**Kick-off memo: talking astronaut robot**

Our toy range needs an astronaut-style robot for children from three years up. It talks, sings, tells stories, flashes its lights and sets off across the floor by itself. Parents want a toy that keeps going without help, so when it meets a wall or a chair leg it must find its own way out. We plan 50,000 a year.

**What the child does**
- Starts five functions from the front: walk, melody, song, tale and volume.
- Poses the arms by hand. They stay where they are put, and nothing may break if they are turned too far.
- Holds the robot back while it is running. This must not damage it.

**Targets**
- Height 250 to 310 mm. With the arms hanging, at most 200 mm wide and 140 mm deep.
- At most 600 g with cells.
- 0.1 to 0.2 m/s on smooth indoor floors.
- Does not fall over on a floor that slopes 5 degrees, whichever way it faces.
- Runs at 4.5 V from cells sold everywhere (IEC sizes), with at least 2 hours of driving from a fresh alkaline set.
- Hair and carpet fluff are kept out of the drive.

**Safety**
- EN 71-1. In particular, the head takes a downward push of 110 N for 10 s, and a hand takes a downward pull of 90 N for 10 s.
- EN IEC 62115. The cells can be reached only with a tool, and the cover's fasteners stay with the cover.

**Assembly**
We put our toys together by hand at our own benches, with many seasonal staff. Controls and plugged leads must not end up in one another's places. The electronics must be within reach for repair without cutting or prising anything open.

Please come back with a layout, the main choices and a check against each point above.

The designer's answer:

## What the floor and the child ask for

I plan on 500 g and size the drive at the 600 g limit. The centre of mass should lie about 115 mm up, near the middle of the base. Three cases set the structure:

- **Blocked on the floor:** the drive must turn itself away.
- **Held by a child:** the motor would stall at full voltage if nothing gave way.
- **Safety loads:** 110 N down on the head, 90 N down on a hand.

## How it "walks" and gets free

| Choice | Taken | Alternative, and why it loses |
|---|---|---|
| Travel | Rolling base shaped as two boots | Striding legs: with feet side by side in a 145 mm base, the mass must swing about 36 mm sideways at each step |
| Getting free | One motor and a turret that swings when blocked | Two motors and a bumper: a second gear train, and a soft curtain may not trip the bumper |
| Cells | Three AA | Three AAA: roughly 0.7 Ah at 0.5 A, under 1.5 hours |
| Held wheels | Slipping clutch | None: stalled, the last gear pair sees about 50 MPa at the tooth root, too near acetal's yield for daily abuse |

The turret sits 20 mm ahead of the middle and turns freely on an upright shaft. Mitre gears, one to one, drive an axle with both wheels fast on it. Two idlers run 35 mm behind the middle, so the wheels carry 35/55 of the weight: 5.89 N × 0.636 = 3.7 N.

With a friction of 1, spinning the wheels on the spot takes 3.7 N × 17.5 mm = 0.065 N m. Swinging the turret with the wheels locked takes 3.7 N × 14.8 mm = 0.055 N m. The shaft's torque acts on both at once, so one wheel can roll while the other slips, at about 0.03 N m. A blocked toy therefore swings its turret before both wheels spin, and leaves in a new direction.

## From 10,400 rpm to a child's pace

A 35 mm wheel at 87 rpm gives 0.16 m/s. A 130-size motor runs at about 10,400 rpm under load, so the reduction is 120 to 1: 8:32, 10:30, 10:30 and 12:40 teeth of module 0.5.

| Torque at the output shaft | N m |
|---|---|
| Rated: 0.7 mN m × 120 × 0.6 | 0.05 |
| Turret swings with the wheels locked, 600 g | 0.055 |
| Wheels spin, 600 g | 0.065 |
| Clutch slips, greased (estimate) | 0.08 |
| Motor stalled: 3.6 mN m × 120 × 0.6 | 0.26 |

The clutch must lie between the wheels' grip and the stall torque. The output gear is loose on the shaft, and a spring presses it against six sloping dogs. The spring is compressed 4.4 mm at about 3.5 N/mm, which gives 15.4 N. While the clutch slips, the motor runs above its rated torque, at about 0.6 A. Plain driving should need some 0.02 N m at the output shaft, which is about 0.4 A. The controller's limit is still 1 s above 0.65 A, which would let a slipping clutch run on. It must become 2 s above 0.5 A, the current at the motor's rated torque. With the shaft at 87 rpm the turret turns right round in 0.7 s if both wheels lock. If one rolls, the shaft makes 1 + 14.8/17.5 = 1.85 turns for each of the turret's, which takes about 1.3 s, so the delay leaves it time to swing clear of a wall. Both currents and the time of the swing are to be measured, and whether a slipping clutch trips the limit is to be tested.

The motor stands shaft up in a pocket of the gear case, which keeps its mass low. The whole drive fits under the 66 mm high deck.

## Carrying a push on the head

The weight passes from the gear case into the turret's hub, then through the axle to the wheels. Under 110 N plus 6 N, each wheel carries 37 N. At the axle's 2.5 mm step the stress is 37 N × 3.45 mm / 1.53 mm³ = 83 MPa, which is light for C10C, whose yield is above 200 MPa. Each idler carries 21 N. The ground pushes its pin upward, so the screwed hood above the pin takes that load.

## Arms without a stop to break

Each arm turns all the way round on a flanged peg trapped between the torso halves. A rubber ring, squeezed 20 %, holds the pose. A 90 N pull down on the hand acts 32 mm outside the ring's groove: 2.9 N m / 230 mm³ = 13 MPa in ABS, which yields at about 40 MPa. The same pull sideways gives about 28 MPa, and the groove's notch could take that past yield. That is the arm's weak direction. Notch and flange have to be worked out before release, and the groove's sharp corners rounded or the flange thickened if they prove too weak.

## Cells, sound and keys

The cells lie across the back, one above the other. The door has two tabs and one screw. A washer grips the screw's thread and can rise further than the 5.8 mm of engagement, so the screw comes loose from the body but stays in the door.

A 36 mm speaker faces 37 holes in the back of the helmet. One lamp shines through the visor. The other sits behind the chest plate, which is 2.9 mm of blue ABS without a window; it must be thinned or pierced there if too little light gets through.

Each key's outline and rib together fit only its own hole. The four plugs differ in ways or series, so with all four in, each is in its own socket. Four wires go up the neck and two down to the motor. None crosses a moving joint.

## Materials and processes at 50,000 a year

| Pieces | Material | Process and what it asks |
|---|---|---|
| Shells, chest plate, keys, hands, trims, gear case, turret, wheels, idlers | ABS | Injection moulding: 1.8 mm outer walls, draft, stepped seams |
| Visor | Smoked PC | Injection moulding: wider screw pilots, because PC cracks under lasting hoop stress |
| Gears, clutch plate | Acetal | Injection moulding: gates kept off working faces |
| Tyres; key mat | TPE; silicone | Moulding: tyres snap over lugs; air channels under the domes |
| Shaft, axle, pins | C10C steel, nickel plated | Cold heading: steps and collars as press stops |
| Contacts | DC01 steel, nickel plated | Stamping: flat blanks with one bend |
| Springs | Spring steel | Coiling |
| Boards | FR4 | Etched and populated |

Motor, speaker, switch, plugs, friction rings and screws are bought.

## Putting it together and opening it again

1. Build the gear case from above, then hang the turret and axle below it.
2. Lay the idlers and their hoods in the floor, screw the drive in, cement the trims to the base top and close the base with it.
3. Close the helmet and arms as units.
4. Stake the chest plate to the torso front, load lamp, keys and boards into it, then lay in helmet, arms and base.
5. Push in the plugs with the back lying alongside, and close it with six screws.

The same six screws open the toy for repair. The cells' lead is long enough to lay the back beside it.

## Check against the brief

| Target | Verdict |
|---|---|
| Five functions, sound, lights | Five front keys, a speaker and two lamps are drawn; program and sounds are not in the model yet; light through the chest plate to be tested |
| Size | Met: 280 mm high, about 177 mm wide, 120 mm deep |
| 600 g | About 500 g estimated; to be weighed |
| 0.1 to 0.2 m/s | Met by calculation: 0.16 m/s |
| Frees itself | Torques are in the right order; to be tested on real floors |
| Held wheels | By calculation the clutch slips well below stall, at 0.6 A; open until the controller's limit is changed to 2 s above 0.5 A; slip torque and this limit to be tested |
| 5 degree slope | About 6 degrees at the worst turret angle, from an estimated centre of mass; to be tested |
| 4.5 V, 2 hours | Voltage met; about 3 hours expected from 1.5 Ah at 0.5 A; to be tested |
| Hair and fluff | Gears run in closed boxes, but the running gaps have no seals; to be tested |
| Arm poses | No stop to break; holding friction to be tested |
| Head push, hand pull | Axle and, at its groove, shoulder peg hold by calculation; the peg's notch and flange to be worked out; shells, gear case, wrists and sideways pull to be tested |
| Rest of EN 71-1 and EN IEC 62115, with drops, loudness and heating | To be tested |
| Cell cover | Met by design: tool needed, screw captive; the washer's grip to be tested |
| Mix-ups | Met for keys and plugs |
| Repair | Met: screws only, six for the torso and four more for the helmet; for the motor four in the base, three under the gear case and three in its lid, after which its leads are unsoldered |

I accept three trade-offs. The wheels stand close together, so the toy rocks easily; the skirt, 4 mm above the floor, is there to catch it. The clutch depends on its grease: run dry it slips nearer 0.15 N m, still below stall. And the legs do not stride.

design.py (build123d, millimetres) builds the pieces and their assembly, and ends with product, the parts list, where each made piece names the folder of its shop programs. Its other words: bodies: what moves as one, the first standing still; joins: how the copies of a body hold; joints: a tree, each at 0 in the pose drawn; couples: gears, screws, belts and cables; rolls: how it runs on the floor; cables: drawn only; order: each copy with the way it comes from, and how far; show: about six seconds of the product at work; along: threaded on before the wire is fixed; planet: wheels on a carrier; bends: pressed aside as the other moves; yearly: how many are made in a year; spec: the ratings, loads, sizes and flows of such a product; drives: what moves each axis. Part 1 of 3:

FILE: design.py
"""A talking astronaut toy on a bump-and-go drive. It faces -y; its left is +x."""

import math
from bisect import bisect
from functools import cache, partial
from itertools import accumulate

from build123d import *


FRONT, REAR = -1, 1  # the two halves of a shell, along y
LEFT, RIGHT = 1, -1  # the robot's sides, along x
WALL = 1.8  # outer shells
THIN = 1.6  # inner mouldings
RIB = 1.2
DRAFT = 1.0
RIB_DRAFT = 0.6
PLAY = 0.2  # between mouldings that fit together
PROUD = 1.5  # trims and keys above the shell
ENGRAVED, LINE_W = 0.5, 0.7  # panel lines

# Every seam is stepped: a lip on one shell stands behind the skin of the other
SKIN, LIP_PLAY, LIP_H, BASE_LIP_H = 0.85, 0.1, 1.5, 2.2

# Thread-forming screws 2.6, with their bosses and counterbored posts
SCREW_D, PILOT_D, SCREW_HOLE_D = 2.6, 2.1, 2.9
VISOR_PILOT_D = 2.3  # wider than in ABS, because PC cracks under a lasting hoop stress
BOSS_D, POST_D, COUNTERBORE_D = 5.2, 8.0, 5.6
SEAT, SPIGOT = 1.6, 1.2  # plastic under a screw's head; how far a boss enters its post
PEG_D, PEG_HEAD_D, PEG_HEAD_H = 3.0, 5.0, 1.0  # heat-staked pegs

# Helmet, about the middle of its sphere
HELMET_Z, HELMET_R = 219.0, 55.0
VISOR_Z = 1.5  # above the helmet's middle
VISOR_R, VISOR_RZ, VISOR_Y = 53.4, 51.0, -18.0  # the dome's half width and half height, and the wall that it stands on
RING_RX, RING_RZ, RING_W, RING_Y = 52.2, 49.9, 1.7, -21.0
CREST = [(18.5, 49.0), (12.0, 61.0)]  # half width and radius at the crest's root and top
CREST_SWEEP = 50  # degrees down the back
CREST_GROOVES, CREST_PITCH = 8, 2.9
EAR_X, EAR_D, EAR_H = 52.8, 30.0, 6.1
EAR_NECK, EAR_FLANGE = (11.4, 12.8), (13.0, 14.4)  # half depth and half height: oval, so that the cap can't turn
TONGUE_W, TONGUE_TOP = 14.0, 28.0
EAR_NOTCHES, EAR_NOTCH = 6, (0.8, 4.5)  # round the rim, 45 degrees apart; depth and width
HELMET_SCREWS = [(x, -6, z) for x in (-27, 27) for z in (-27, 27)]
VISOR_SCREWS = [(40 * math.cos(math.radians(a)), VISOR_Z + 40 * math.sin(math.radians(a))) for a in (90, 210, 330)]
SADDLE_R, SADDLE_Z = 130.0, 170.4  # the shallow trough in which the helmet sits on the torso
NECK, NECK_FLANGE, NECK_BOTTOM = (12.0, 9.0), (15.0, 12.0), 166.2  # half width and half depth: oval, so that the head can't turn
SPEAKER_Y, SPEAKER_SCREW_X, CLAMP_Y = 48.0, 24.0, 39.6
SOUND_HOLE_D, SOUND_RINGS = 2.8, [(0, 1), (4.5, 6), (9.0, 12), (13.5, 18)]  # radius and count

# Torso. Rows: height, half width, depth to the front, depth to the back
CHEST = ((76, 8, 17, 8), (78, 16, 24, 11), (82, 25, 30.5, 14), (88, 31.5, 35, 18), (101, 37.5, 39.5, 25), (120, 42.5, 41, 29), (138, 45, 41.5, 30),
         (150, 44.8, 39.5, 29.5), (160, 43.3, 35.5, 27), (168, 40.5, 29.5, 23), (172, 37, 24.5, 19), (174.5, 31, 18, 13), (175.5, 24, 11, 8))
HIPS = ((62, 56.4, 29, 29), (80, 56.3, 28.5, 28.5), (93, 55.7, 27, 27.5), (107, 52.8, 23, 23), (115, 48.8, 19, 19), (123, 44, 13.5, 13.5), (128, 38.5, 9, 9))
CHEST_FULL, LEG_FULL = 2.8, 2.6  # 2 is an ellipse, more is squarer
LEG_X, LEG_INNER, CROTCH = 29.0, 26.0, 0.8  # a leg's middle, its inner half width, the depth between the legs as a share of theirs
LEG_LINE_X, LEG_LINE_TOP = 44.0, 113.0
FLANK_LINES = [[(31.0, 123.4), (39.5, 120.8)], [(38.0, 133.4), (44.5, 134.2)]]
HIP_KNOB = (47.0, 99.5, 10.0)  # x, z, radius
SHOULDER_Z, SHOULDER_X, SHOULDER_R, BEARING_L = 154.0, 46.4, 18.4, 3.6
COLLAR_SLOTS = [(168.0, 7.4), (164.6, 8.4), (160.4, 10.2)]  # height, length
TORSO_SCREWS = [(s * x, y, z) for s in (LEFT, RIGHT) for x, y, z in ((27, -15, 163), (43, -7, 104))]
LUG_X, LUG_Y, LUG_Z, LUG_W, LUG_T = 32.0, -15.0, 74.0, 12.0, 2.4  # the base's lugs, clamped by the lowest two torso screws
EYE_Y, EYE_W, EYE_D = 18.0, 14.0, POST_D + 0.25  # a second pair, through which those screws' posts pass

# Chest plate: the left half of each outline, x and z; an inner list is an arc's middle and end
PLATE = [(0, 154.6), (4.7, 154.6), (7, 158.4), [(19.4, 163.2), (25.6, 170.8)], (34.4, 167.6), (41, 146.6), (39.5, 136.7), [(34.4, 130.5), (30.9, 123.2)],
         [(22.6, 119.8), (13.8, 119.4)], [(7.8, 124.5), (0, 126.4)]]
PLATE_FIELD = [(0, 153.4), (5.6, 153.4), (8, 157), [(16, 159.6), (22.6, 164)], (23.7, 143), [(19.5, 133), (11, 127.2)], [(5.6, 128.8), (0, 129.4)]]
PLATE_SHIELD = [(0, 152.4), (7.9, 152.4), (5.6, 139), (0, 134.3)]
PLATE_LINE = [(19.2, 150.5), (18, 142.5), (13.5, 137.3), (12.6, 133)]
PLATE_NOTCH = (9.4, 128.6)  # width and top, in the middle of the lower edge
PLATE_SCALLOP = (42.0, 160.5, 10.0)  # x, z, radius
PLATE_STEP = 0.7
PLATE_PEGS = [(s * x, y, z) for s in (LEFT, RIGHT) for x, y, z in ((15, -35.6, 152), (18, -36.4, 127))]  # y: the seat of the staked head
LAMP_Z, LAMP_Y = 143.0, -31.4

# Keys, about the middle of the pad
PAD_Z = 101.6
MIDDLE_KEY_D = 11.2
ARC_KEY = [(9.5, 2.5), [(6.9, 6.3), (2.9, 8.4)], (2.9, 15.0), [(10.9, 11.0), (16.4, 2.8)]]
KEY_PRESS = (9.0, 8.5)  # where an arc key meets its dome
KEY_Y, KEY_FLANGE, KEY_GAP, KEY_TRAVEL = -30.0, 1.0, 0.25, 0.8
KEY_RIB_REACH, KEY_RIB_L = 1.4, 2.2  # a rib that fits the groove of the key's own hole only
KEY_RIBS = {0: ((0, -MIDDLE_KEY_D / 2), 90), 1: ((2.9, 11.7), 0), -1: ((13, -2.6), 90)}  # of the middle, upper and lower keys: place and direction
MAT_T, DOME_H, DOME_D, DOME_TOP_D = 0.8, 3.6, 7.6, 4.0
DOME_PRELOAD, PILL_D, PILL_T = 0.2, 3.0, 0.5
VENT_W, VENT_H = 1.5, 0.3  # air channels under the mat
PILL_Z = DOME_PRELOAD + KEY_TRAVEL
KEY_BOARD_Y, KEY_SCREW_X, MAT_HOLE_D = KEY_Y + KEY_FLANGE + DOME_H - DOME_PRELOAD, 22.0, 4.4
KEY_BOARD = [(0, 14), (15, 14), (26, 4), (26, -4), (15, -14), (0, -14)]

# Backpack with the bay for three IEC LR6 (AA) cells
PACK_W, PACK_Z, PACK_Y = 72.0, (88.0, 156.0), 39.0
CELL_D, CELL_L, CELL_PITCH, CELL_Z, CELL_Y = 14.3, 50.3, 15.0, 123.0, 29.6
CONTACT_T, CONTACT_W, CONTACT_H, TAG_W, TAG_L = 0.4, 13.0, 11.6, 3.4, 7.0
CELL_SPRING_D, CELL_SPRING_WIRE, CELL_SPRING_L, CELL_SPRING_FREE = 5.4, 0.5, 5.2, 9.0
BAY_L, BAY_H, BAY_Y = CELL_L + CELL_SPRING_L + 2 * CONTACT_T, 3 * CELL_PITCH + 0.4, 22.0
DOOR_W, DOOR_Z, DOOR_Y, DOOR_SCREW_Z = 62.0, (89.5, 148.0), PACK_Y - WALL, 94.6
BAY_BARRIER = (1.3, 1.4)  # reach from the end wall, and width, of the rib that parts two contacts; it stands higher than both
FINGER_NOTCH = (-17.0, 14.0, 6.0, 28.0)  # beside the lowest cell: x, width, reach and the y of its floor
# The door's screw is captive (EN 62115): a washer grips its thread, and rises in a pocket of the door by more than the screw is engaged
DOOR_WELL, DOOR_POCKET, DOOR_SCREW_L, DOOR_WASHER_T = 2.3, 6.6, 14, 0.5
DOOR_BOSS_Y = PACK_Y - DOOR_WELL - SEAT - DOOR_POCKET
DOOR_TAB_X, DOOR_TAB_W, DOOR_TAB_L = 14.0, 8.0, 3.0

# Boards
BOARD_T, BOARD_HOLE_D, LEAD_HOLE_D = 1.2, 2.9, 0.9
# The main board stands in the torso's front and faces the open back; places on it are as seen from there
MAIN_BOARD, MAIN_BOARD_Y, MAIN_BOARD_Z = (50.0, 46.0), -15.0, 102.0
MAIN_SCREWS, MAIN_RESTS = [(10, 19), (-18, -19)], [(-10, 19), (18, -19)]  # the rests take the push of the plugs
SERIES = {"PH": (2.0, 0.75, 3.9, 4.5, 6.0, 0.5), "XH": (2.5, 1.0, 4.9, 5.8, 7.0, 0.8)}  # JST headers: pitch, hole, length over the pins' span, depth, height, wall
# Series, ways, x, y. The cells' plug is too thick for every other socket, and no two plugs are alike, so that all four go in only one way round
SOCKETS = {"cells": ("XH", 2, 17, -10), "motor": ("PH", 2, -18, -10), "head": ("PH", 4, -17, 2), "keys": ("PH", 8, 2, 11.5)}
SWITCH_Y, SWITCH_Z, SWITCH_SCREW_X, SWITCH_PIN_PITCH, SWITCH_TRAVEL = 14.8, 79.0, 10.5, 4.7, 4.0  # screwed into the torso's back by its ears
SWITCH_BODY, SWITCH_EAR_T, SWITCH_LEVER_L = (12.7, 6.9, 8.0), 0.5, 10.0
WIRE_D, FORK_D, FORK_H, FORK_Z = 1.1, 2.4, 5.0, 108.0  # a fork behind the bay grips the cells' lead
LAMP_BOARD, LAMP_SCREW_X, LAMP_LEADS, LED_PITCH = (22.0, 10.0), 8.5, [(-6.5, -1.5), (-6.5, 1.5)], 2.54
RIBBON_HOLES = [(2 * k - 5, 12.4) for k in range(6)]

# Arm, about the middle of the shoulder's face
ARM_X = 47.0
SHOULDER_CAP = [(0, 16.8), (9, 17.2), (17, 15.7), (21.5, 12.6), (25, 6.8), (26, 0)]  # x, radius
SLEEVE_X, SLEEVE_SPLAY, WRIST = 15.4, 11.5, 61.3
SLEEVE = [(2, 10), (7, 13), (16, 13.7), (42.5, 14.1), (51, 13.5), (WRIST, 10.6)]  # distance down the sleeve, radius
CUFF_RINGS, ELBOW_LINE = [(42.6, 45.6, 14.6), (46.8, 49.8, 14.2)], 25.0  # from, to, radius
BADGE = (-5.0, 17.5, 16.0, 14.0)  # from and to down the sleeve, how far out, width
SHOULDER_DISC = (12.4, -6.5, 7.0)  # x, z, radius
SHOULDER_LINES = [[(1.0, -7.2), (6, -6.7)], [(18, -3.6), (23, -0.4)]]  # from the disc to either side
PIVOT_D, PIVOT_BORE_D, PIVOT_FLANGE_D, PIVOT_FLANGE_T = 16.4, 9.4, 24.0, 2.4
THRUST_PAD_D, THRUST_PLAY = 29.0, 0.1  # pad and flange hold the arm square to the torso's wall, clear of ear and hip
O_RING_D, O_RING_CORD, O_RING_X, GROOVE_D, BEARING_D = 14.0, 1.5, -2.4, 14.25, 16.65  # the ring is squeezed by 20 %
ARM_SCREWS = [2.0, 40.0]  # down the sleeve
PALM, FINGER, HAND_L = (20.0, 12.0, 15.0), (6.3, 5.6), 23.5
THUMB = (-6.0, -3.4, 46, 13.6)  # root x and z, degrees from the fingers, length
WRIST_NECK, WRIST_FLANGE = (7.6, 4.8), (9.0, 6.6)  # half width and half depth: oval, so that the hand can't turn

# Base. Rows as for the torso
BASE_SEAM, BASE_TOP, FLOOR_Z = 26.0, 66.0, 4.0
BOOTS = ((23, 72.1, 62.1, 58.2), (BASE_SEAM, 72, 61.9, 58), (40, 71.5, 60.5, 57), (52, 70, 57, 54), (60, 67.6, 52.5, 49.5), (64, 64.6, 47.5, 45), (BASE_TOP, 60, 40, 38))
SOLE = ((FLOOR_Z, 56, 55.5, 53.5), (7, 60.5, 57.8, 55.7), (12, 65, 59.6, 57), (19, 69.5, 61, 57.6), (BASE_SEAM, 72, 61.9, 58), (29, 72.6, 62.2, 58.2))
BASE_FULL, TOE_GAP_W, TOE_GAP_D = 3.4, 13.0, 4.0
SIDE_PANEL_X, SIDE_PANEL_TOP = 62.4, 54.0
TRIM = [(31, 60), (39.4, 60), (41.5, 36), (53, 36), (48, 60.6), (54.8, 60.6), (59.8, 39), (60.6, 29.5), (32.5, 29.5)]
TRIM_RECESS, TRIM_PEG_D = 0.5, 2.4  # each trim is solvent-cemented all over into a recess
TRIM_PEGS = [(35.5, -50.0, 54), (52.6, -44.4, 54), (36.5, -55.5, 34), (56, -48.0, 34)]  # at both ends of both stripes; y: the peg's tip
TOE_LINE_X, TOE_LINE_Y, TOE_LINE_FOOT = 24.0, -49.0, 31.0
FLOOR_RIBS = [(19.5, 53, 0.9, 18), (45, -48, 0.9, 28), (20, -52, 0.9, 24), (61, -33, 30, 0.9), (62, 10, 28, 0.9)]  # they brace the rim: middle and size in x and y
BASE_SCREWS = [(s * x, y, 53) for s in (LEFT, RIGHT) for x, y in ((45, -33), (19.5, 43))]
DECK_RIB_X, DECK_RIB_H = 30.0, 12.0  # under the lugs and eyes
WIRE_HOLE = (20.0, 3.0, 8.0)  # x, y, diameter

# Drive
TURRET_Y, TURRET_D, TURRET_BOX, TURRET_ROOF, TURRET_SCREW_Y = -20.0, 52.0, (21.4, 42.0), 28.4, 13.5
WHEEL_D, RIM_D, TYRE_W, WHEEL_X = 35.0, 29.0, 6.0, 14.8
RIM_KEY = (0.6, 4.0, 2.0)  # height, length, width
AXLE_Z = WHEEL_D / 2
# Every press has a stop: the shaft's two shoulders, the axle's collar, and the floors of the bores in wheels and pinion
SHAFT_D, SHAFT_END_D, SHAFT_Z = 4.0, 3.0, (21.0, 63.5)
AXLE_D, AXLE_END_D, AXLE_L, AXLE_COLLAR = SHAFT_END_D, 2.5, 33.0, (5.0, 1.0)  # the mitre gear passes over the wheel's knurl untouched
RUNNING, PRESSED, LEAD_IN = 0.15, 0.04, 0.2  # a bore over and under its shaft; chamfer beside a shoulder
COLLAR_D, COLLAR_Z, COLLAR_PLAY = 8.0, (40.8, 42.0), 0.2
MITRE_TEETH, MITRE_MODULE, MITRE_FACE, MITRE_HUB = 14, 1.0, 2.4, 9.0
MITRE_BACK = MITRE_MODULE * MITRE_TEETH / 2
MITRE_TOE = MITRE_BACK - MITRE_FACE
PIN_D, PIN_L, PIN_BORE, PIN_SEAT = 2.0, 20.0, 2.15, 2.04
MODULE, SHIFT, BACKLASH = 0.5, 0.35, 0.08
CLOSER = 0.05  # than the pitch circles, because the load pushes each gear to the far side of its play
STAGES = [(8, 32), (10, 30), (10, 30), (12, 40)]  # 120 to 1
CENTRES = list(accumulate((MODULE * (a + b) / 2 - CLOSER for a, b in reversed(STAGES)), initial=TURRET_Y))[::-1]  # y of motor, three pins and output shaft
GEAR_Z, GEAR_RISE, GEAR_W = 42.0, 3.0, 2.2
PINION_L = [3.8, 3.8, 4.8]  # on the three compound gears
WEB_RECESS, GATE_DIMPLE = 1.0, 0.3  # the gates lie in them, below the working faces
MOTOR_PINION_Z, MOTOR_PINION_L, MOTOR_PINION_HUB, MOTOR_PINION_BORE = 1.9, 8.4, (5.4, 3.0), 1.98  # above the motor's face; the bore is 1 % tight
OUTPUT_GEAR_Z, OUTPUT_GEAR_W, OUTPUT_GEAR_BORE = 51.6, 3.0, SHAFT_D + 0.12
# Overload clutch, greased: the spring gives 15.4 N, and 17.5 N as the dogs ride out. With the gear's drag on shaft, pinion and spring it slips at
# 0.08 N m (0.07 to 0.10 for a friction of 0.1 to 0.2; 0.15 run dry): over the tyres' grip of 0.06, and under what worn cells give
CLUTCH_Z, CLUTCH_D, CLUTCH_L = OUTPUT_GEAR_Z + OUTPUT_GEAR_W, 15.0, 4.4
DOGS, DOG_R, DOG_H, DOG_FLANK, DOG_L, DOG_LAND = 6, 4.6, 0.6, 60, 2.0, 0.6  # the flanks' angle is taken from the axis
CLUTCH_SPRING_D, CLUTCH_SPRING_WIRE, CLUTCH_SPRING_FREE = 7.0, 0.8, 14.0
CASE_W, CASE_Y, CASE_Z = 27.0, (-34.0, 36.5), (38.0, 59.8)
LID_BEARING_D, LID_BEARING_TOP = 6.4, 63.6
THRUST_Z = 36.5  # the turret's hub carries the case here
BEAM_Y, BEAM_TOP, WIRE_CLIP = 5.3, 47.3, (16.8, 14.0)  # two beams lead that load out to the floor's posts
LID_SCREWS = [(-14.8, -10), (14.8, -10), (0, 38)]
LID_SINK = 0.8  # the rear screw's seat is sunk, so that its head clears the slope of the base top
CASE_SCREWS = [(-35, TURRET_Y), (35, TURRET_Y), LID_SCREWS[2]]
MOTOR_Z, MOTOR_D, MOTOR_FLATS, MOTOR_L, MOTOR_SHAFT_L, MOTOR_TAG_X = 36.5, 20.1, 15.1, 25.0, 9.0, 6.6  # a 130 can
IDLER_D, IDLER_W, IDLER_X, IDLER_Y, IDLER_RIBS = 22.0, 8.0, 38.0, 35.0, 24
HOOD_SCREWS, HOOD_SEAT = [(-10.4, -6.5), (10.4, -6.5)], 2.6


# Sculpted bodies

def lean(degrees):
    return math.tan(math.radians(degrees))


@cache
def smoothed(rows, steps=300):
    """Rows at small even steps, on curves that pass through the given ones and never overshoot them."""
    spans = [math.hypot(b[0] - a[0], max(abs(v - u) for u, v in zip(a[1:], b[1:]))) for a, b in zip(rows, rows[1:])]
    rates = [[(v - u) / h for u, v in zip(a, b)] for a, b, h in zip(rows, rows[1:], spans)]
    slopes = [rates[0], *([2 * p * q / (p + q) if p * q > 0 else 0 for p, q in zip(a, b)] for a, b in zip(rates, rates[1:])), rates[-1]]
    marks, fine = [0, *accumulate(spans)], []
    for i in range(steps + 1):
        k = min(bisect(marks, s := marks[-1] * i / steps), len(spans)) - 1
        t, h = (s - marks[k]) / spans[k], spans[k]
        fine.append([(1 + 2 * t) * (1 - t) ** 2 * a + t * (1 - t) ** 2 * h * p + t * t * (3 - 2 * t) * b + t * t * (t - 1) * h * q
                     for a, b, p, q in zip(rows[k], rows[k + 1], slopes[k], slopes[k + 1])])
    return fine


def stations(rows, wall, shut, count):
    """Rows for a loft that lies wall inside the given ones. shut: 1 for an end, low or high, that has a wall of its own."""
    fine = smoothed(rows)
    low, high = rows[0][0] + shut[0] * wall, rows[-1][0] - shut[1] * wall
    heights = [low + (r[0] - rows[0][0]) * (high - low) / (rows[-1][0] - rows[0][0]) for r in fine[::(len(fine) - 1) // count]]
    columns = []
    for k in (1, 2, 3):
        line = []
        for a, r, b in zip([fine[0], *fine], fine, [*fine[1:], fine[-1]]):
            run = math.hypot(b[0] - a[0], b[k] - a[k])
            line.append((r[0] + wall * (b[k] - a[k]) / run, r[k] - wall * (b[0] - a[0]) / run))
        pairs = [line[(i := min(max(bisect(line, (z, 0)), 1), len(line) - 1)) - 1:i + 1] for z in heights]
        columns.append([a[1] + (b[1] - a[1]) * (z - a[0]) / (b[0] - a[0]) for z, (a, b) in zip(heights, pairs)])
    return list(zip(heights, *columns))


def oval(degrees, full):
    """A point of the unit superellipse."""
    c, s = math.cos(math.radians(degrees)), math.sin(math.radians(degrees))
    r = (abs(c) ** full + abs(s) ** full) ** (-1 / full)
    return r * c, r * s


def curve(points):
    return Edge.make_spline([Vector(p) for p in points], parameters=list(range(len(points))))


@cache
def chest(side, wall=0.0):
    """Half of chest and belly, with draft; it runs 1 past the seam."""
    sections = []
    for z, half, *depths in stations(CHEST, wall, (1, 1), 25):
        depth = depths[side > 0] + 1
        points = [((half - lean(1.5) * (v * depth - 1)) * u, side * (v * depth - 1), z) for u, v in (oval(10 * k, CHEST_FULL) for k in range(19))]
        sections.append(Wire([curve(points), Edge.make_line(points[-1], points[0])]))
    return Solid.make_loft(sections)


@cache
def hips(side, wall=0.0):
    """Half of both legs and the flat between them, with draft; it runs 1.5 past the seam."""
    sections = []
    for z, half, *depths in stations(HIPS, wall, (0, 1), 12):
        depth = depths[side > 0] + 1.5
        share = (CROTCH * (depths[side > 0] + wall) - wall + 1.5) / depth
        end = 180 - math.degrees(math.atan2(share, (1 - share ** LEG_FULL) ** (1 / LEG_FULL)))
        outer = [(LEG_X + (half - LEG_X - lean(1.5) * (v * depth - 1.5)) * u, v) for u, v in (oval(10 * k, LEG_FULL) for k in range(10))]
        inner = [(LEG_X + (LEG_INNER - wall) * u, v) for u, v in (oval(90 + (end - 90) * k / 4, LEG_FULL) for k in range(1, 5))]
        left, right = ([(s * x, side * (v * depth - 1.5), z) for x, v in outer + inner] for s in (LEFT, RIGHT))
        sections.append(Wire([curve(left), Edge.make_line(left[-1], right[-1]), curve(right[::-1]), Edge.make_line(right[0], left[0])]))
    return Solid.make_loft(sections)


@cache
def boots(rows, wall=0.0):
    """The base above or below its seam: two boots in one outline, with a dip between the toes."""
    sections = []
    for z, half, front, back in stations(rows, wall, (rows is SOLE, rows is BOOTS), 15 if rows is BOOTS else 10):
        points = []
        for u, v in (oval(90 + 5 * k, BASE_FULL) for k in range(72)):
            dip = TOE_GAP_D * math.exp(-(half * u / TOE_GAP_W) ** 4) if v < 0 else 0
            points.append(Vector(half * u, (front + back) / 2 * v + (back - front) / 2 + dip, z))
        sections.append(Wire([Edge.make_spline(points, periodic=True, parameters=list(range(73)))]))
    return Solid.make_loft(sections)


# Features that many pieces share

def facing(at, way):
    """The plane through a point whose z is the given way."""
    return Plane(at, x_dir=(0, 1, 0) if abs(way[0]) == 1 else (1, 0, 0), z_dir=way)


def front_view(y):
    """A sketch plane whose x and y are the robot's x and z; it looks to the front."""
    return Plane.XZ.offset(-y)


def turned(profile, plane=Plane.XY):
    """A profile of (radius, height), revolved about the plane's z."""
    section = Face(Wire.make_polygon([(r, 0, z) for r, z in profile]))
    return plane * Solid.revolve(section, 360, Axis.Z)


def rod(plane, d, start, end, draft=0.0):
    """A round pin along the plane's z, d across at its start, that widens toward its end."""
    return turned([(0, start), (d / 2, start), (d / 2 + abs(end - start) * lean(draft), end), (0, end)], plane)


def block(plane, width, height, start, end, draft=RIB_DRAFT, corner=0.0):
    """A rib or pocket along the plane's z, width by height at its start, that widens toward its end."""
    with BuildPart() as piece:
        for z, grow in ((start, 0), (end, abs(end - start) * lean(draft))):
            with BuildSketch(plane.offset(z)):
                if corner:
                    RectangleRounded(width + 2 * grow, height + 2 * grow, corner + grow)
                else:
                    Rectangle(width + 2 * grow, height + 2 * grow)
        loft(ruled=True)
    return piece.part


def beyond(at, way):
    """All that lies past a plane."""
    return facing(at, way) * Solid.make_box(600, 600, 400, Plane((-300, -300, 0)))


def past_flat(x, way, side):
    """All that lies past an upright flat at x, toward way; the flat leans back from the seam, as the half on that side needs."""
    return Plane((x, 0, 0), x_dir=UP, z_dir=(way, side * lean(RIB_DRAFT), 0)) * Solid.make_box(600, 600, 400, Plane((-300, -300, 0)))


def outline(steps, corner=0.0, grow=0.0):
    """A face from its corners, grown all round. An inner list is an arc's middle and end; a half that starts and ends on x = 0 is mirrored."""
    marks = [(Vector(p), isinstance(step, list) and p is step[0]) for step in steps for p in (step if isinstance(step, list) else [step])]
    mirrored = marks[0][0].X == marks[-1][0].X == 0
    marks += [(Vector(-p.X, p.Y), middle) for p, middle in marks[-2:0:-1]] * mirrored
    ring = [p for p, _ in marks]
    turn = math.copysign(1, sum(a.cross(b).Z for a, b in zip(ring, ring[1:] + ring)))
    out = [(b - a).normalized().cross(Vector(0, 0, turn)) for a, b in zip(ring, ring[1:] + ring)]
    ring = [p + (out[k - 1] + out[k]) * (grow / (1 + out[k - 1].dot(out[k]))) for k, p in enumerate(ring)]
    with BuildSketch() as sketch:
        with BuildLine():
            for k, (_, middle) in enumerate(marks):
                if middle:
                    ThreePointArc(ring[k - 1], ring[k], ring[(k + 1) % len(ring)])
                elif not marks[k - 1][1]:
                    Line(ring[k - 1], ring[k])
        make_face()
        if corner:
            fillet([v for v in sketch.vertices() if not mirrored or abs(v.X) > 0.01], corner)
    return sketch.sketch


def prism(steps, start, end, draft=0.0, grow=0.0, corner=0.0):
    """An outline of the front view, grown all round, drawn forward from start; it narrows toward the end."""
    with BuildPart() as piece:
        for y in (start, end):
            with BuildSketch(front_view(y)):
                add(outline(steps, corner, grow - (start - y) * lean(draft)))
        loft(ruled=True)
    return piece.part


def boss(joint, length=30.0, pilot_d=PILOT_D):
    """A screw boss with its pilot hole. A joint is a plane on the boss's tip, with z toward the screw's head."""
    r, pilot = BOSS_D / 2, pilot_d / 2
    return turned([(pilot + 0.3, 0), (r - 0.3, 0), (r, -0.3), (r + length * lean(RIB_DRAFT), -length), (pilot - length * lean(RIB_DRAFT), -length), (pilot, -0.3)], joint)


def pilot_hole(joint, length):
    return rod(joint, PILOT_D, 0, -length, -RIB_DRAFT)


def oval_stack(plane, *levels):
    """A solid through ovals (height, half width, half depth) along the plane's z."""
    with BuildPart() as stack:
        for z, a, b in levels:
            with BuildSketch(plane.offset(z)):
                Ellipse(a, b)
        loft(ruled=True)
    return stack.part


def post(joint, length=60.0, spigot=SPIGOT):
    return rod(joint, POST_D, -spigot, length, RIB_DRAFT)


def post_bore(joint, length=60.0):
    """Seat for the boss, screw hole and counterbore of a post."""
    seat, hole, bore = BOSS_D / 2 + 0.1, SCREW_HOLE_D / 2, COUNTERBORE_D / 2
    return turned([(0, -SPIGOT), (seat + 0.2, -SPIGOT), (seat, 0), (hole, 0), (hole, SEAT), (bore, SEAT), (bore + length * lean(RIB_DRAFT), length), (0, length)], joint)


def staked_peg(seat, length, staked):
    """A peg that reaches length forward of its seat: with its head as melted over, or straight as moulded."""
    r, head = PEG_D / 2, PEG_HEAD_D / 2
    if staked:
        return turned([(0, -length), (r, -length), (r, 0), (head, 0), (head - 0.6, PEG_HEAD_H), (0, PEG_HEAD_H)], facing(seat, BACK))
    return rod(facing(seat, BACK), PEG_D - 0.05, PEG_HEAD_H * ((head - 0.3) / r) ** 2, -length, RIB_DRAFT)


def saddle(side, deeper, draft, origin=0.0):
    """The trough between helmet and torso, for a piece whose origin lies at that height."""
    return rod(facing((0, 0, SADDLE_Z + SADDLE_R - origin), (0, side, 0)), 2 * (SADDLE_R + deeper - 3 * lean(draft)), -3, 70, draft)


UP, DOWN, BACK, AHEAD = (0, 0, 1), (0, 0, -1), (0, 1, 0), (0, -1, 0)
SEAM, FLOOR_SEAM = facing((0, 0, 0), BACK), Plane.XY.offset(BASE_SEAM)


def across_seam(body, height, seam=SEAM):
    """A body's outline at a seam, drawn straight across it."""
    with BuildPart() as slab:
        extrude(Pos(seam.z_dir * -PLAY) * section(body, seam, mode=Mode.PRIVATE), amount=PLAY + height, dir=seam.z_dir)
    return slab.part


def seam_gaps(gaps, grow=0.0):
    """Where lip and rebate stop for an opening. A gap: x, z, width, height."""
    return [block(facing((x, 0, z), BACK), width + 2 * grow, height + 2 * grow, -1, 4, 0) for x, z, width, height in gaps]


def lip(body, gaps):
    """On the rim of a front shell. body(wall) gives what lies so far inside its skin."""
    with BuildPart() as rim:
        add(across_seam(body(SKIN + LIP_PLAY), LIP_H))
        add([across_seam(body(WALL - 0.05), LIP_H + 1), *seam_gaps(gaps, PLAY)], mode=Mode.SUBTRACT)
    return rim.part


def rebate(body, gaps):
    """The room for that lip in the rear shell."""
    with BuildPart() as rim:
        add(across_seam(body(SKIN), LIP_H + PLAY))
        add(seam_gaps(gaps), mode=Mode.SUBTRACT)
    return rim.part


def grooves(lines, start, depth, width=LINE_W):
    """Straight panel lines of the front view, cut forward from start."""
    with BuildPart() as cut:
        with BuildSketch(front_view(start)):
            for a, b in lines:
                SlotArc(Edge.make_line(a, b), width)
        extrude(amount=depth)
    return cut.part


def both_sides(lines):
    return [[(s * x, z) for x, z in line] for s in (LEFT, RIGHT) for line in lines]


# Screw joints
HELMET_JOINTS = [facing(at, BACK) for at in HELMET_SCREWS]
VISOR_JOINTS = [facing((x, VISOR_Y, z), BACK) for x, z in VISOR_SCREWS]
CLAMP_JOINTS = [facing((s * SPEAKER_SCREW_X, CLAMP_Y, 0), AHEAD) for s in (LEFT, RIGHT)]
TORSO_JOINTS = [facing(at, BACK) for at in TORSO_SCREWS]
LUG_JOINTS = [facing((s * LUG_X, LUG_Y, LUG_Z), BACK) for s in (LEFT, RIGHT)]
KEY_JOINTS = [facing((s * KEY_SCREW_X, KEY_BOARD_Y, PAD_Z), BACK) for s in (LEFT, RIGHT)]
MAIN_JOINTS = [facing((-x, MAIN_BOARD_Y, MAIN_BOARD_Z + z), BACK) for x, z in MAIN_SCREWS]
SWITCH_JOINTS = [facing((s * SWITCH_SCREW_X, SWITCH_Y, SWITCH_Z), AHEAD) for s in (LEFT, RIGHT)]
DOOR_JOINT = facing((0, DOOR_BOSS_Y, DOOR_SCREW_Z), BACK)
CHEST_LAMP = facing((0, LAMP_Y, LAMP_Z), BACK)  # on the LED's axis, at the board's front
VISOR_LAMP = facing((0, VISOR_Y + WALL + 7.5, VISOR_Z), BACK)
BASE_JOINTS = [facing(at, DOWN) for at in BASE_SCREWS]
CASE_JOINTS = [facing((x, y, CASE_Z[0] - 2), DOWN) for x, y in CASE_SCREWS]
LID_JOINTS = [facing((x, y, CASE_Z[1] - sink), UP) for (x, y), sink in zip(LID_SCREWS, (0, 0, LID_SINK))]
TURRET_JOINTS = [facing((0, s * TURRET_SCREW_Y, AXLE_Z), DOWN) for s in (FRONT, REAR)]
HOOD_JOINTS = [facing((s * IDLER_X + x, IDLER_Y + y, IDLER_D / 2), UP) for s in (LEFT, RIGHT) for x, y in HOOD_SCREWS]
SLEEVE_AT = Location((SLEEVE_X, 0, 0), (0, -SLEEVE_SPLAY, 0))  # z runs up the left sleeve
ARM_JOINTS = [facing((SLEEVE_AT * Pos(0, 0, -down)).position, BACK) for down in ARM_SCREWS]


def lamp_joint(lamp):
    return lamp.shift_origin(lamp.origin + Vector(LAMP_SCREW_X, 0, 0))


# Helmet

def helmet_body(side, wall=0.0):
    """Half of the helmet with its crest, ear flats and neck, wall inside its skin. A hollow one runs past the seam."""
    (root_x, root_r), (top_x, top_r) = CREST
    with BuildPart() as crest:
        with BuildSketch(Plane.XZ) as section:
            Polygon((root_x - 1.15 * wall, root_r), (top_x - 0.6 * wall, top_r - wall), (0.6 * wall - top_x, top_r - wall), (1.15 * wall - root_x, root_r), align=None)
            fillet(section.vertices().group_by(Axis.Y)[-1], 4 - wall)
        revolve(axis=Axis.X, revolution_arc=CREST_SWEEP - wall + 10)
    with BuildPart() as body:
        Sphere(HELMET_R - wall, rotation=(side * -90, 0, 0))
        add(crest.part.rotate(Axis.X, wall - CREST_SWEEP if side == REAR else -10))
        for s in (LEFT, RIGHT):
            flat = EAR_X - wall
            add(turned([(0, flat), (30, flat - 30 * lean(DRAFT)), (30, 70), (0, 70)], facing((0, 0, 0), (s, 0, 0))), mode=Mode.SUBTRACT)
        add(saddle(side, -PLAY / 2 - wall, -RIB_DRAFT, HELMET_Z), mode=Mode.INTERSECT)
        if side == FRONT:
            add(beyond((0, VISOR_Y + (wall or -0.5), 0), AHEAD), mode=Mode.SUBTRACT)
        with BuildSketch(Plane.XY.offset(NECK_BOTTOM - HELMET_Z - wall)):
            Ellipse(NECK[0] - wall, NECK[1] - wall)
        extrude(amount=10 + wall)
        add(beyond((0, -side * 0.5 * bool(wall), 0), (0, -side, 0)), mode=Mode.SUBTRACT)
    return body.part


def neck_flange(side):
    with BuildPart() as flange:
        with BuildSketch(Plane.XY.offset(NECK_BOTTOM - HELMET_Z)):
            Ellipse(*NECK_FLANGE)
        extrude(amount=5)
        add(saddle(side, PLAY + WALL, RIB_DRAFT, HELMET_Z), mode=Mode.SUBTRACT)
        add(beyond((0, 0, 0), (0, -side, 0)), mode=Mode.SUBTRACT)
    return flange.part


def under_neck(side):
    """It leans from the seam, to give the neck's end its draft."""
    return beyond((0, 0, NECK_BOTTOM - HELMET_Z), (0, side * lean(RIB_DRAFT), -1))


def ear_holes():
    with BuildPart() as holes:
        with BuildSketch(*(Plane.YZ.offset(s * EAR_X) for s in (LEFT, RIGHT))):
            Ellipse(EAR_NECK[0] + 0.1, EAR_NECK[1] + 0.1)
        extrude(amount=3, both=True)
    return holes.part


HELMET_GAPS = [(0, NECK_BOTTOM - HELMET_Z, 2 * NECK_FLANGE[0] + 1, 20), *((s * EAR_X, 0, 10, 2 * EAR_FLANGE[1] + 1) for s in (LEFT, RIGHT))]


def make_helmet_front():
    with BuildPart() as room:
        add(helmet_body(FRONT, WALL))
        add([boss(joint) for joint in (*HELMET_JOINTS, lamp_joint(VISOR_LAMP))], mode=Mode.SUBTRACT)
    with BuildPart() as ring:
        for y, grow in ((VISOR_Y + 1, 0.1), (RING_Y + 0.5, 0), (RING_Y, -0.5)):
            with BuildSketch(front_view(y)):
                with Locations((0, VISOR_Z)):
                    Ellipse(RING_RX + grow, RING_RZ + grow)
        loft(ruled=True)
    with BuildPart() as helmet:
        add(helmet_body(FRONT))
        add([ring.part, neck_flange(FRONT)])
        add([room.part, under_neck(FRONT)], mode=Mode.SUBTRACT)
        with BuildSketch(front_view(VISOR_Y)):  # seat of the visor
            with Locations((0, VISOR_Z)):
                Ellipse(RING_RX - RING_W, RING_RZ - RING_W)
        extrude(amount=5, mode=Mode.SUBTRACT)
        with BuildSketch(front_view(VISOR_Y)):  # grooves in the crest's face
            with Locations((0, CREST[1][1] - 6.6)):
                with GridLocations(CREST_PITCH, 0, CREST_GROOVES, 1):
                    SlotOverall(3.6, 1.2, rotation=90)
        extrude(amount=1, mode=Mode.SUBTRACT)
        add([rod(joint, SCREW_HOLE_D, -1, 3) for joint in VISOR_JOINTS], mode=Mode.SUBTRACT)
        add(rod(VISOR_LAMP, 5.4, -10, -1), mode=Mode.SUBTRACT)  # for the 5 mm LED
        add(ear_holes(), mode=Mode.SUBTRACT)
        add(lip(partial(helmet_body, FRONT), HELMET_GAPS))
    return helmet.part


def make_helmet_rear():
    seat, r = facing((0, SPEAKER_Y, 0), BACK), SPEAKER_D / 2
    with BuildPart() as room:
        add(helmet_body(REAR, WALL))
        add([*(post(joint) for joint in HELMET_JOINTS), *(boss(joint) for joint in CLAMP_JOINTS)], mode=Mode.SUBTRACT)
        add(turned([(r - 2, 0), (r + 0.15, 0), (r + 0.4, -2.5), (r + 1.5, -2.5), (r + 1.7, 8), (r - 2.2, 8)], seat), mode=Mode.SUBTRACT)  # speaker seat
    with BuildPart() as helmet:
        add(helmet_body(REAR))
        add(rebate(partial(helmet_body, REAR), HELMET_GAPS), mode=Mode.SUBTRACT)
        add([neck_flange(REAR), *(post(joint, 12) for joint in HELMET_JOINTS)])
        add([room.part, under_neck(REAR)], mode=Mode.SUBTRACT)
        add([post_bore(joint) for joint in HELMET_JOINTS], mode=Mode.SUBTRACT)
        with BuildSketch(seat.offset(1)):
            for radius, count in SOUND_RINGS:
                with PolarLocations(radius, count):
                    Circle(SOUND_HOLE_D / 2)
        extrude(amount=10, mode=Mode.SUBTRACT)
        add(ear_holes(), mode=Mode.SUBTRACT)
    return helmet.part


def visor_body(wall=0.0):
    with BuildPart() as body:
        with BuildSketch(Plane.XZ):
            with Locations((0, VISOR_Z)):
                Ellipse(VISOR_R - wall, VISOR_RZ - wall)
            split(bisect_by=Plane.YZ)
        revolve(axis=Axis.Z)
        add(beyond((0, VISOR_Y + 0.5 * bool(wall), 0), BACK), mode=Mode.SUBTRACT)
    return body.part


def make_visor():
    with BuildPart() as room:
        add(visor_body(THIN))
        add([boss(joint, pilot_d=VISOR_PILOT_D) for joint in VISOR_JOINTS], mode=Mode.SUBTRACT)
    with BuildPart() as visor:
        add(visor_body())
        add(room.part, mode=Mode.SUBTRACT)
    return visor.part


def ear_hollow(grow=0.0):
    a, b = (v - RIB + grow for v in EAR_NECK)
    return oval_stack(Plane.XY, (-5, a, b), (EAR_H - 2.6 + grow, a - 0.2, b - 0.2))


def make_ear_cap():
    """Along z from the helmet's flat; its tongue points to +y."""
    r = EAR_D / 2
    with BuildPart() as tongue:
        with BuildSketch(Plane.YZ):
            with Locations((0, -EAR_X)):
                Circle(HELMET_R + 2.4)
                Circle(HELMET_R + PLAY, mode=Mode.SUBTRACT)
            with Locations((r - 1, 0.65)):
                Rectangle(8, 1.2)
        extrude(amount=TONGUE_W, both=True)
        add(block(facing((0, TONGUE_TOP - 9, 0), UP), TONGUE_W, 18, 4, -9, DRAFT, 4), mode=Mode.INTERSECT)
    with BuildPart() as ear:
        with BuildSketch(Plane.XZ) as section:
            Polygon((0, -0.25), (r, 0.05), (r - 0.3, EAR_H - 3), (r - 3.5, EAR_H - 0.8), (r - 6.5, EAR_H - 0.8), (r - 7.2, EAR_H), (0, EAR_H), align=None)
            fillet([v for v in section.vertices() if v.X > r - 4 and v.Y > 1], 2)
        revolve(axis=Axis.Z)
        with PolarLocations(r, EAR_NOTCHES, 157.5, 45 * EAR_NOTCHES):
            add(block(Plane.XY, 2 * EAR_NOTCH[0], EAR_NOTCH[1], 1, EAR_H, DRAFT), mode=Mode.SUBTRACT)
        add(tongue.part)
        add(oval_stack(Plane.XY, (1, *EAR_NECK), (-WALL - 0.25, *EAR_NECK), (-WALL - 0.35, *EAR_FLANGE), (-WALL - 1.6, *EAR_FLANGE)))
        add(ear_hollow(), mode=Mode.SUBTRACT)
    return ear.part


def make_speaker_clamp():
    """From its bosses at z = 0, it reaches down to the foam ring on the speaker's rim."""
    r, reach = SPEAKER_D / 2 - 0.2, SPEAKER_Y - CLAMP_Y - SPEAKER_RIM_H - 0.5 - FOAM_SQUEEZED
    with BuildPart() as clamp:
        with BuildSketch():
            SlotCenterToCenter(2 * SPEAKER_SCREW_X, 8)
            Circle(r + 1)
            with GridLocations(2 * SPEAKER_SCREW_X, 0, 2, 1):
                Circle(SCREW_HOLE_D / 2, mode=Mode.SUBTRACT)
            Circle(r - 2.6, mode=Mode.SUBTRACT)
        extrude(amount=SEAT)
        add(turned([(r - 1.6, 0), (r + 0.1, 0), (r, -reach), (r - 1.4, -reach)]))
    return clamp.part


# Torso

def backpack(wall=0.0):
    low, high = PACK_Z
    with BuildPart() as pack:
        add(block(facing((0, 0, (low + high) / 2), BACK), PACK_W - 2 * wall, high - low - 2 * wall, PACK_Y - wall, 8, 1.5, 8 - wall))
        fillet(pack.faces().sort_by(Axis.Y)[-1].edges(), 3 - wall)
    return pack.part


def bay(wall=0.0):
    """The room for the cells, the door's rebate, the groove for its screw well and the finger notch, grown by wall."""
    top, (x, width, reach, floor) = DOOR_Z[1], FINGER_NOTCH
    return [block(facing((0, 0, CELL_Z), BACK), BAY_L + 2 * wall, BAY_H + 2 * wall, BAY_Y - wall, PACK_Y - 1, RIB_DRAFT),
            block(facing((0, 0, top - 35), BACK), DOOR_W + 2 * PLAY + 2 * wall, 70 + 2 * wall, DOOR_Y - wall, PACK_Y + 2, DRAFT, 3 + wall),
            block(facing((0, 0, DOOR_SCREW_Z - 6), BACK), POST_D + 0.6 + 2 * wall, POST_D + 12.6 + 2 * wall, DOOR_BOSS_Y - wall, PACK_Y, DRAFT, 4 + wall),
            block(facing((x, 0, CELL_Z - BAY_H / 2), BACK), width + 2 * wall, 2 * (reach + wall), floor - wall, PACK_Y - 1, DRAFT, 4 + wall)]


@cache
def torso_body(side, wall=0.0):
    """Half of the torso, wall inside its skin. A hollow one runs past the seam and is open below."""
    x, r = SHOULDER_X - BEARING_L * wall / WALL, SHOULDER_R - wall
    barrel = [(0, 25), (0, x + 0.4), (r - 1.6 * (not wall), x + 0.4), (r, x - 1.4), (r + 0.3, 25)]
    with BuildPart() as body:
        add([chest(side, wall), hips(side, wall)])
        for s in (LEFT, RIGHT):
            add(turned(barrel, facing((0, 0, SHOULDER_Z), (s, 0, 0))))
            add(past_flat(s * x, s, side) & beyond((0, 0, HIPS[-1][0]), UP), mode=Mode.SUBTRACT)
            with Locations(Location((s * HIP_KNOB[0], 0, HIP_KNOB[1]), (90, 0, 90 + s * 90))):
                Sphere(HIP_KNOB[2] - wall)
        if side == REAR:
            add(backpack(wall))
        add(saddle(side, PLAY / 2 + wall, RIB_DRAFT), mode=Mode.SUBTRACT)
        add(beyond((0, -side * 0.5 * bool(wall), 0), (0, -side, 0)), mode=Mode.SUBTRACT)
        add(beyond((0, 0, BASE_TOP - wall), DOWN), mode=Mode.SUBTRACT)
    return body.part


def torso_openings():
    """For the neck and the two shoulder pivots."""
    with BuildPart() as openings:
        with BuildSketch(Plane.XY.offset(NECK_BOTTOM)):
            Ellipse(NECK[0] + 0.1, NECK[1] + 0.1)
        extrude(amount=8)
        add([rod(facing((0, 0, SHOULDER_Z), (s, 0, 0)), BEARING_D, SHOULDER_X - 5, SHOULDER_X + 1) for s in (LEFT, RIGHT)])
    return openings.part


TORSO_GAPS = [(0, SADDLE_Z, 2 * NECK_FLANGE[0] + 1, 10), (0, BASE_TOP, 130, 4), *((s * SHOULDER_X, SHOULDER_Z, 16, PIVOT_FLANGE_D + 1) for s in (LEFT, RIGHT))]


def key_prism(across, up, start, end, draft, grow):
    """A key's outline drawn forward; (0, 0) is the middle key."""
    if not across:
        return rod(facing((0, 0, PAD_Z), BACK), MIDDLE_KEY_D + 2 * grow, start, end, -draft)
    moved = lambda p: (across * p[0], PAD_Z + up * p[1])
    return prism([[moved(p) for p in step] if isinstance(step, list) else moved(step) for step in ARC_KEY], start, end, draft, grow, 1.0)


KEYS = {"Walk key": (0, 0), "Melody key": (LEFT, 1), "Volume key": (RIGHT, 1), "Tale key": (LEFT, -1), "Song key": (RIGHT, -1)}


def key_rib(across, up, play=0.0):
    """It keeps the middle key from turning, and an upper key out of a lower key's hole; with play, its groove."""
    (x, z), angle = KEY_RIBS[up]
    sizes = (2 * KEY_RIB_REACH + 4 * play, RIB + 2 * play)
    return block(facing((across * x, 0, PAD_Z + z), BACK), *(sizes[::-1] if angle else sizes), KEY_Y - KEY_RIB_L - play, KEY_Y + KEY_FLANGE)


def key_holes():
    return [cut for place in KEYS.values() for cut in (key_prism(*place, KEY_Y + 0.5, -46, RIB_DRAFT, KEY_GAP + 0.1), key_rib(*place, KEY_GAP))]


def panel_lines():
    """The fine lines down each leg and across the flanks."""
    with BuildPart() as legs:
        add([block(facing((s * LEG_LINE_X, 0, (LEG_LINE_TOP + 60) / 2), AHEAD), 0.6, LEG_LINE_TOP - 60, 5, 32, RIB_DRAFT) for s in (LEFT, RIGHT)])
        add(hips(FRONT, ENGRAVED), mode=Mode.SUBTRACT)
    with BuildPart() as waist:
        add(grooves(both_sides(FLANK_LINES), -10, 30))
        add(chest(FRONT, ENGRAVED), mode=Mode.SUBTRACT)
    return [legs.part, waist.part]


def make_torso_front():
    with BuildPart() as sleeves:  # guides for the keys
        for y, grow in ((KEY_Y, 0), (-44, 0.25)):
            with BuildSketch(front_view(y)):
                with Locations((0, PAD_Z)):
                    Ellipse(18.4 + grow, 16.9 + grow)
        loft()
        add([block(facing((x, 0, PAD_Z + z), BACK), w, h, -45, KEY_Y + 1) for x, z, w, h in ((0, 14, 2.2, 13), (0, -14, 2.2, 13), (14, 0, 13, 2), (-14, 0, 13, 2))], mode=Mode.SUBTRACT)
    with BuildPart() as room:
        add(torso_body(FRONT, WALL))
        add([boss(joint) for joint in (*TORSO_JOINTS, *LUG_JOINTS, *MAIN_JOINTS, lamp_joint(CHEST_LAMP))], mode=Mode.SUBTRACT)
        add([rod(facing((-x, MAIN_BOARD_Y, MAIN_BOARD_Z + z), AHEAD), 2.6, 0, 30, RIB_DRAFT) for x, z in MAIN_RESTS], mode=Mode.SUBTRACT)
        for joint in KEY_JOINTS:  # the step squeezes the key mat
            r, pilot, step = BOSS_D / 2 + 0.3, PILOT_D / 2, MAT_T - 0.1
            add(turned([(pilot, 0), (MAT_HOLE_D / 2, 0), (MAT_HOLE_D / 2, -step), (r, -step), (r + 0.2, -16), (pilot - 0.17, -16)], joint), mode=Mode.SUBTRACT)
        add([sleeves.part, *(rod(facing(seat, AHEAD), PEG_HEAD_D + 0.8, 0, 8, DRAFT) for seat in PLATE_PEGS)], mode=Mode.SUBTRACT)
    with BuildPart() as torso:
        add(torso_body(FRONT))
        add(panel_lines(), mode=Mode.SUBTRACT)
        add(room.part, mode=Mode.SUBTRACT)
        add([torso_openings(), *key_holes()], mode=Mode.SUBTRACT)
        with BuildSketch(front_view(-20)):
            for z, length in COLLAR_SLOTS:
                with Locations((0, z)):
                    SlotOverall(length, 1.1)
        extrude(amount=22, mode=Mode.SUBTRACT)
        add([rod(CHEST_LAMP, 5.4, -12, -1), *(rod(facing(seat, AHEAD), PEG_D + 0.12, -1, 9, RIB_DRAFT) for seat in PLATE_PEGS)], mode=Mode.SUBTRACT)
        add(lip(partial(torso_body, FRONT), TORSO_GAPS))
    return torso.part


CONTACT_SLOTS = [(LEFT, -1, 1), (RIGHT, 1, 1), (RIGHT, -0.5, 2), (LEFT, 0.5, 2)]  # end of the bay, middle in cells from the bay's, cells served


def door_notches():
    return [block(facing((s * DOOR_TAB_X, 0, DOOR_Z[1]), BACK), DOOR_TAB_W + 0.6, 2 * DOOR_TAB_L + 1, DOOR_Y - 2, DOOR_Y, 0) for s in (LEFT, RIGHT)]

def make_torso_rear():
    posts = [(joint, SPIGOT) for joint in TORSO_JOINTS] + [(joint.offset(LUG_T), 0) for joint in LUG_JOINTS]
    with BuildPart() as room:
        add(torso_body(REAR, WALL))
        add(bay(WALL), mode=Mode.SUBTRACT)
        add([*(post(joint, spigot=spigot) for joint, spigot in posts), *(boss(joint, 12) for joint in SWITCH_JOINTS)], mode=Mode.SUBTRACT)
        add(rod(DOOR_JOINT, BOSS_D, -9, 0, RIB_DRAFT), mode=Mode.SUBTRACT)
        add([rod(facing((s * (WIRE_D + FORK_D) / 2, BAY_Y, FORK_Z), BACK), FORK_D - 0.1, -WALL - FORK_H, 0, RIB_DRAFT) for s in (LEFT, RIGHT)], mode=Mode.SUBTRACT)
    with BuildPart() as cells:
        add(bay())
        add([block(facing((0, 0, CELL_Z + up * CELL_PITCH / 2), BACK), BAY_L - 16, RIB, BAY_Y + 4, BAY_Y - 1, 8) for up in (-1, 1)], mode=Mode.SUBTRACT)
        for end, middle, count in CONTACT_SLOTS:  # each contact stands between two lips, which lie below the cells' shoulders
            width, at = CONTACT_W + (count - 1) * CELL_PITCH, Vector(end * BAY_L / 2, 0, CELL_Z + middle * CELL_PITCH)
            for up in (-1, 1):
                add(block(facing(at + (0, 0, up * (width / 2 + 0.7)), BACK), 3.2, 3.2, BAY_Y + 2.4, BAY_Y - 1), mode=Mode.SUBTRACT)
        add([block(facing((end * BAY_L / 2, 0, CELL_Z - end * CELL_PITCH / 2), BACK), 2 * BAY_BARRIER[0], BAY_BARRIER[1], DOOR_Y, BAY_Y - 1) for end in (LEFT, RIGHT)], mode=Mode.SUBTRACT)
        for end, middle, count in CONTACT_SLOTS:
            width, at = CONTACT_W + (count - 1) * CELL_PITCH, Vector(end * (BAY_L / 2 - 0.28), 0, CELL_Z + middle * CELL_PITCH)
            add(block(facing(at, BACK), 0.56, width + 0.2, BAY_Y, BAY_Y + 3))
            add(block(facing(at - (end * 0.22, 0, 0), BACK), 1.0, TAG_W + 0.3, BAY_Y - WALL - 1, BAY_Y + 1, 0))
    with BuildPart() as torso:
        add(torso_body(REAR))
        add(rebate(partial(torso_body, REAR), TORSO_GAPS), mode=Mode.SUBTRACT)
        add([post(joint, 18, spigot) for joint, spigot in posts])
        add(room.part, mode=Mode.SUBTRACT)
        add([cells.part, torso_openings(), pilot_hole(DOOR_JOINT, 10), *(post_bore(joint) for joint, _ in posts)], mode=Mode.SUBTRACT)
        add(door_notches(), mode=Mode.SUBTRACT)
        add(block(facing((0, 0, SWITCH_Z), BACK), 4.8 + SWITCH_TRAVEL, 3.8, 18, 26, DRAFT, 0.5), mode=Mode.SUBTRACT)
    return torso.part


def make_battery_door():
    low, high = DOOR_Z
    with BuildPart() as door:
        add(block(facing((0, 0, (low + high - 0.1) / 2), BACK), DOOR_W, high - low - 0.1, PACK_Y, DOOR_Y, DRAFT, 3))
        with BuildSketch(front_view(DOOR_Y)):
            with Locations(*((s * DOOR_TAB_X, high + DOOR_TAB_L / 2 - 0.9) for s in (LEFT, RIGHT))):
                RectangleRounded(DOOR_TAB_W, DOOR_TAB_L + 1.8, 0.8)
        extrude(amount=1.5)
        with BuildSketch(front_view(PACK_Y)):  # grip for the thumb
            with Locations((0, high - 11)):
                with GridLocations(0, 2.6, 1, 4):
                    SlotOverall(16, 1.2)
        extrude(amount=ENGRAVED, mode=Mode.SUBTRACT)
        add(post(DOOR_JOINT, DOOR_POCKET + SEAT + 1, 0))
        add([post_bore(DOOR_JOINT.offset(DOOR_POCKET)), rod(DOOR_JOINT, COUNTERBORE_D, DOOR_POCKET, 0, RIB_DRAFT)], mode=Mode.SUBTRACT)
    return door.part


def make_chest_plate(staked=True):
    x, z, r = PLATE_SCALLOP
    with BuildPart() as field:
        add(prism(PLATE_FIELD, -20, -48, DRAFT, 0.3))
        add(chest(FRONT, -PROUD - PLATE_STEP), mode=Mode.INTERSECT)
    with BuildPart() as shield:
        add(prism(PLATE_SHIELD, -30, -48, DRAFT, 0.2))
        add(chest(FRONT, -PROUD - 2 * PLATE_STEP), mode=Mode.INTERSECT)
    with BuildPart() as engraving:
        add(grooves(both_sides(list(zip(PLATE_LINE, PLATE_LINE[1:]))), -36, 12, 0.9))
        add(block(facing((0, 0, PLATE_NOTCH[1] - 3), AHEAD), PLATE_NOTCH[0], 6, 36, 48, DRAFT, 0.8))
        add([rod(facing((s * x, 0, z), AHEAD), 2 * r, 5, 45, DRAFT) for s in (LEFT, RIGHT)])
        add(chest(FRONT, ENGRAVED - PROUD), mode=Mode.SUBTRACT)
    with BuildPart() as plate:
        add(prism(PLATE, -12, -48, DRAFT, 0.3, 0.8))
        add(chest(FRONT, -PROUD), mode=Mode.INTERSECT)
        add([field.part, shield.part])
        add(engraving.part, mode=Mode.SUBTRACT)
        with BuildPart(mode=Mode.SUBTRACT):
            add(chest(FRONT, -0.04))
            add([rod(facing(seat, AHEAD), PEG_D, 0, 9, RIB_DRAFT) for seat in PLATE_PEGS], mode=Mode.SUBTRACT)
        add([staked_peg(seat, 1, staked) for seat in PLATE_PEGS])
    return plate.part


def key(across, up):
    """A hollow cap whose top follows the belly, with a flange, a rib and a stem that presses its dome."""
    back = KEY_Y + KEY_FLANGE
    with BuildPart() as hollow:
        add(key_prism(across, up, back + 0.5, -46, RIB_DRAFT, -1.1))
        add(chest(FRONT, -0.04), mode=Mode.INTERSECT)
        press = facing((across * KEY_PRESS[0], back, PAD_Z + up * KEY_PRESS[1]), AHEAD)
        add(block(press.rotated((0, across * up * 45, 0)).shift_origin(press.origin), RIB, 9, 0, 16) if across else rod(press, 2.6, 0, 16, RIB_DRAFT), mode=Mode.SUBTRACT)
    with BuildPart() as cap:
        add(key_prism(across, up, KEY_Y, -46, RIB_DRAFT, 0.1))
        add(chest(FRONT, -PROUD), mode=Mode.INTERSECT)
        add([key_prism(across, up, back, KEY_Y, 0, 1.0), key_rib(across, up)])
        add(hollow.part, mode=Mode.SUBTRACT)
    return cap.part


def make_walk_key():
    return key(*KEYS["Walk key"])


def make_melody_key():
    return key(*KEYS["Melody key"])


def make_volume_key():
    return key(*KEYS["Volume key"])


def make_tale_key():
    return key(*KEYS["Tale key"])


def make_song_key():
    return key(*KEYS["Song key"])


DOMES = [(across * KEY_PRESS[0], up * KEY_PRESS[1]) for across, up in KEYS.values()]


def mat_vents():
    """A channel under each column of domes, open at both edges of the mat, so that no key works against shut-in air."""
    with BuildPart() as vents:
        with BuildSketch():
            with GridLocations(KEY_PRESS[0], 0, 3, 1):
                Rectangle(VENT_W, 2 * KEY_BOARD[0][1])
        extrude(amount=VENT_H)
    return vents.part


def make_key_mat():
    """It lies on z = 0. A carbon pill is moulded on under each dome."""
    foot, top, skin = DOME_D / 2, DOME_TOP_D / 2, 0.6
    with BuildPart() as mat:
        with BuildSketch():
            add(outline(KEY_BOARD, 2))
            with GridLocations(2 * KEY_SCREW_X, 0, 2, 1):
                Circle(MAT_HOLE_D / 2 + 0.05, mode=Mode.SUBTRACT)
            with Locations((0, KEY_BOARD[0][1])):  # clear of the wires' solder joints
                RectangleRounded(12, 5.6, 1, mode=Mode.SUBTRACT)
        extrude(amount=MAT_T)
        with Locations(*DOMES):
            add(turned([(0, 0), (foot, 0), (foot, MAT_T), (top, DOME_H - 0.8), (top, DOME_H), (0, DOME_H)]))
            add(turned([(0, 0), (foot - skin, 0), (foot - skin, MAT_T - 0.2), (top - 0.3, DOME_H - 1.3), (PILL_D / 2, PILL_Z + PILL_T), (0, PILL_Z + PILL_T)]),
                mode=Mode.SUBTRACT)
        add(mat_vents(), mode=Mode.SUBTRACT)
    return mat.part


# Arms

def shoulder_cap(wall=0.0):
    (x0, r0), *middle, (x1, _) = SHOULDER_CAP
    spread = lambda x, r: (x - wall * max(x - 9, 0) / math.hypot(max(x - 9, 0), r), r - wall * r / math.hypot(max(x - 9, 0), r))
    with BuildPart() as cap:
        with BuildSketch():
            with BuildLine():
                Spline((x0 + wall - 0.2, r0 - wall), *(spread(*p) for p in middle), (x1 - wall, 0), tangents=((1, 0.08), (0.02, -1)))
                Polyline((x1 - wall, 0), (x0 + wall - 0.2, 0), (x0 + wall - 0.2, r0 - wall))
            make_face()
        revolve(axis=Axis.X)
    return cap.part.rotate(Axis.X, 90)


@cache
def arm_body(wall=0.0):
    """The whole left arm, wall inside its skin."""
    sleeve = [(r - wall, -down) for down, r in SLEEVE[:-1]] + [(SLEEVE[-1][1] - 0.7 * wall, wall - WRIST), (0, wall - WRIST - 0.2), (0, -SLEEVE[0][0])]
    start, end, out, width = BADGE
    with BuildPart() as badge:
        with BuildSketch(Plane(SLEEVE_AT * Pos(8, 0, -(start + end) / 2) * Rot(0, 90, 0))):
            RectangleRounded(end - start - 2 * wall, width - 2 * wall, 4.5 - wall)
        extrude(amount=out)
        add(SLEEVE_AT * Rot(0, 0, 180) * rod(Plane.XY, 2 * (out - wall), -end - 1, 1 - start), mode=Mode.INTERSECT)
    with BuildPart() as body:
        add(shoulder_cap(wall))
        add([past_flat(wall, -1, side) for side in (FRONT, REAR)], mode=Mode.SUBTRACT)
        add([SLEEVE_AT * turned(sleeve), badge.part])
    return body.part


def arm_openings():
    """The pivot's bore and the oval for the wrist."""
    with BuildPart() as wrist:
        with BuildSketch(Plane(SLEEVE_AT * Pos(0, 0, -WRIST - 1))):
            Ellipse(WRIST_NECK[0] + 0.1, WRIST_NECK[1] + 0.1)
        extrude(amount=4)
    return [rod(facing((0, 0, 0), (-1, 0, 0)), PIVOT_BORE_D, -3, 7), wrist.part]
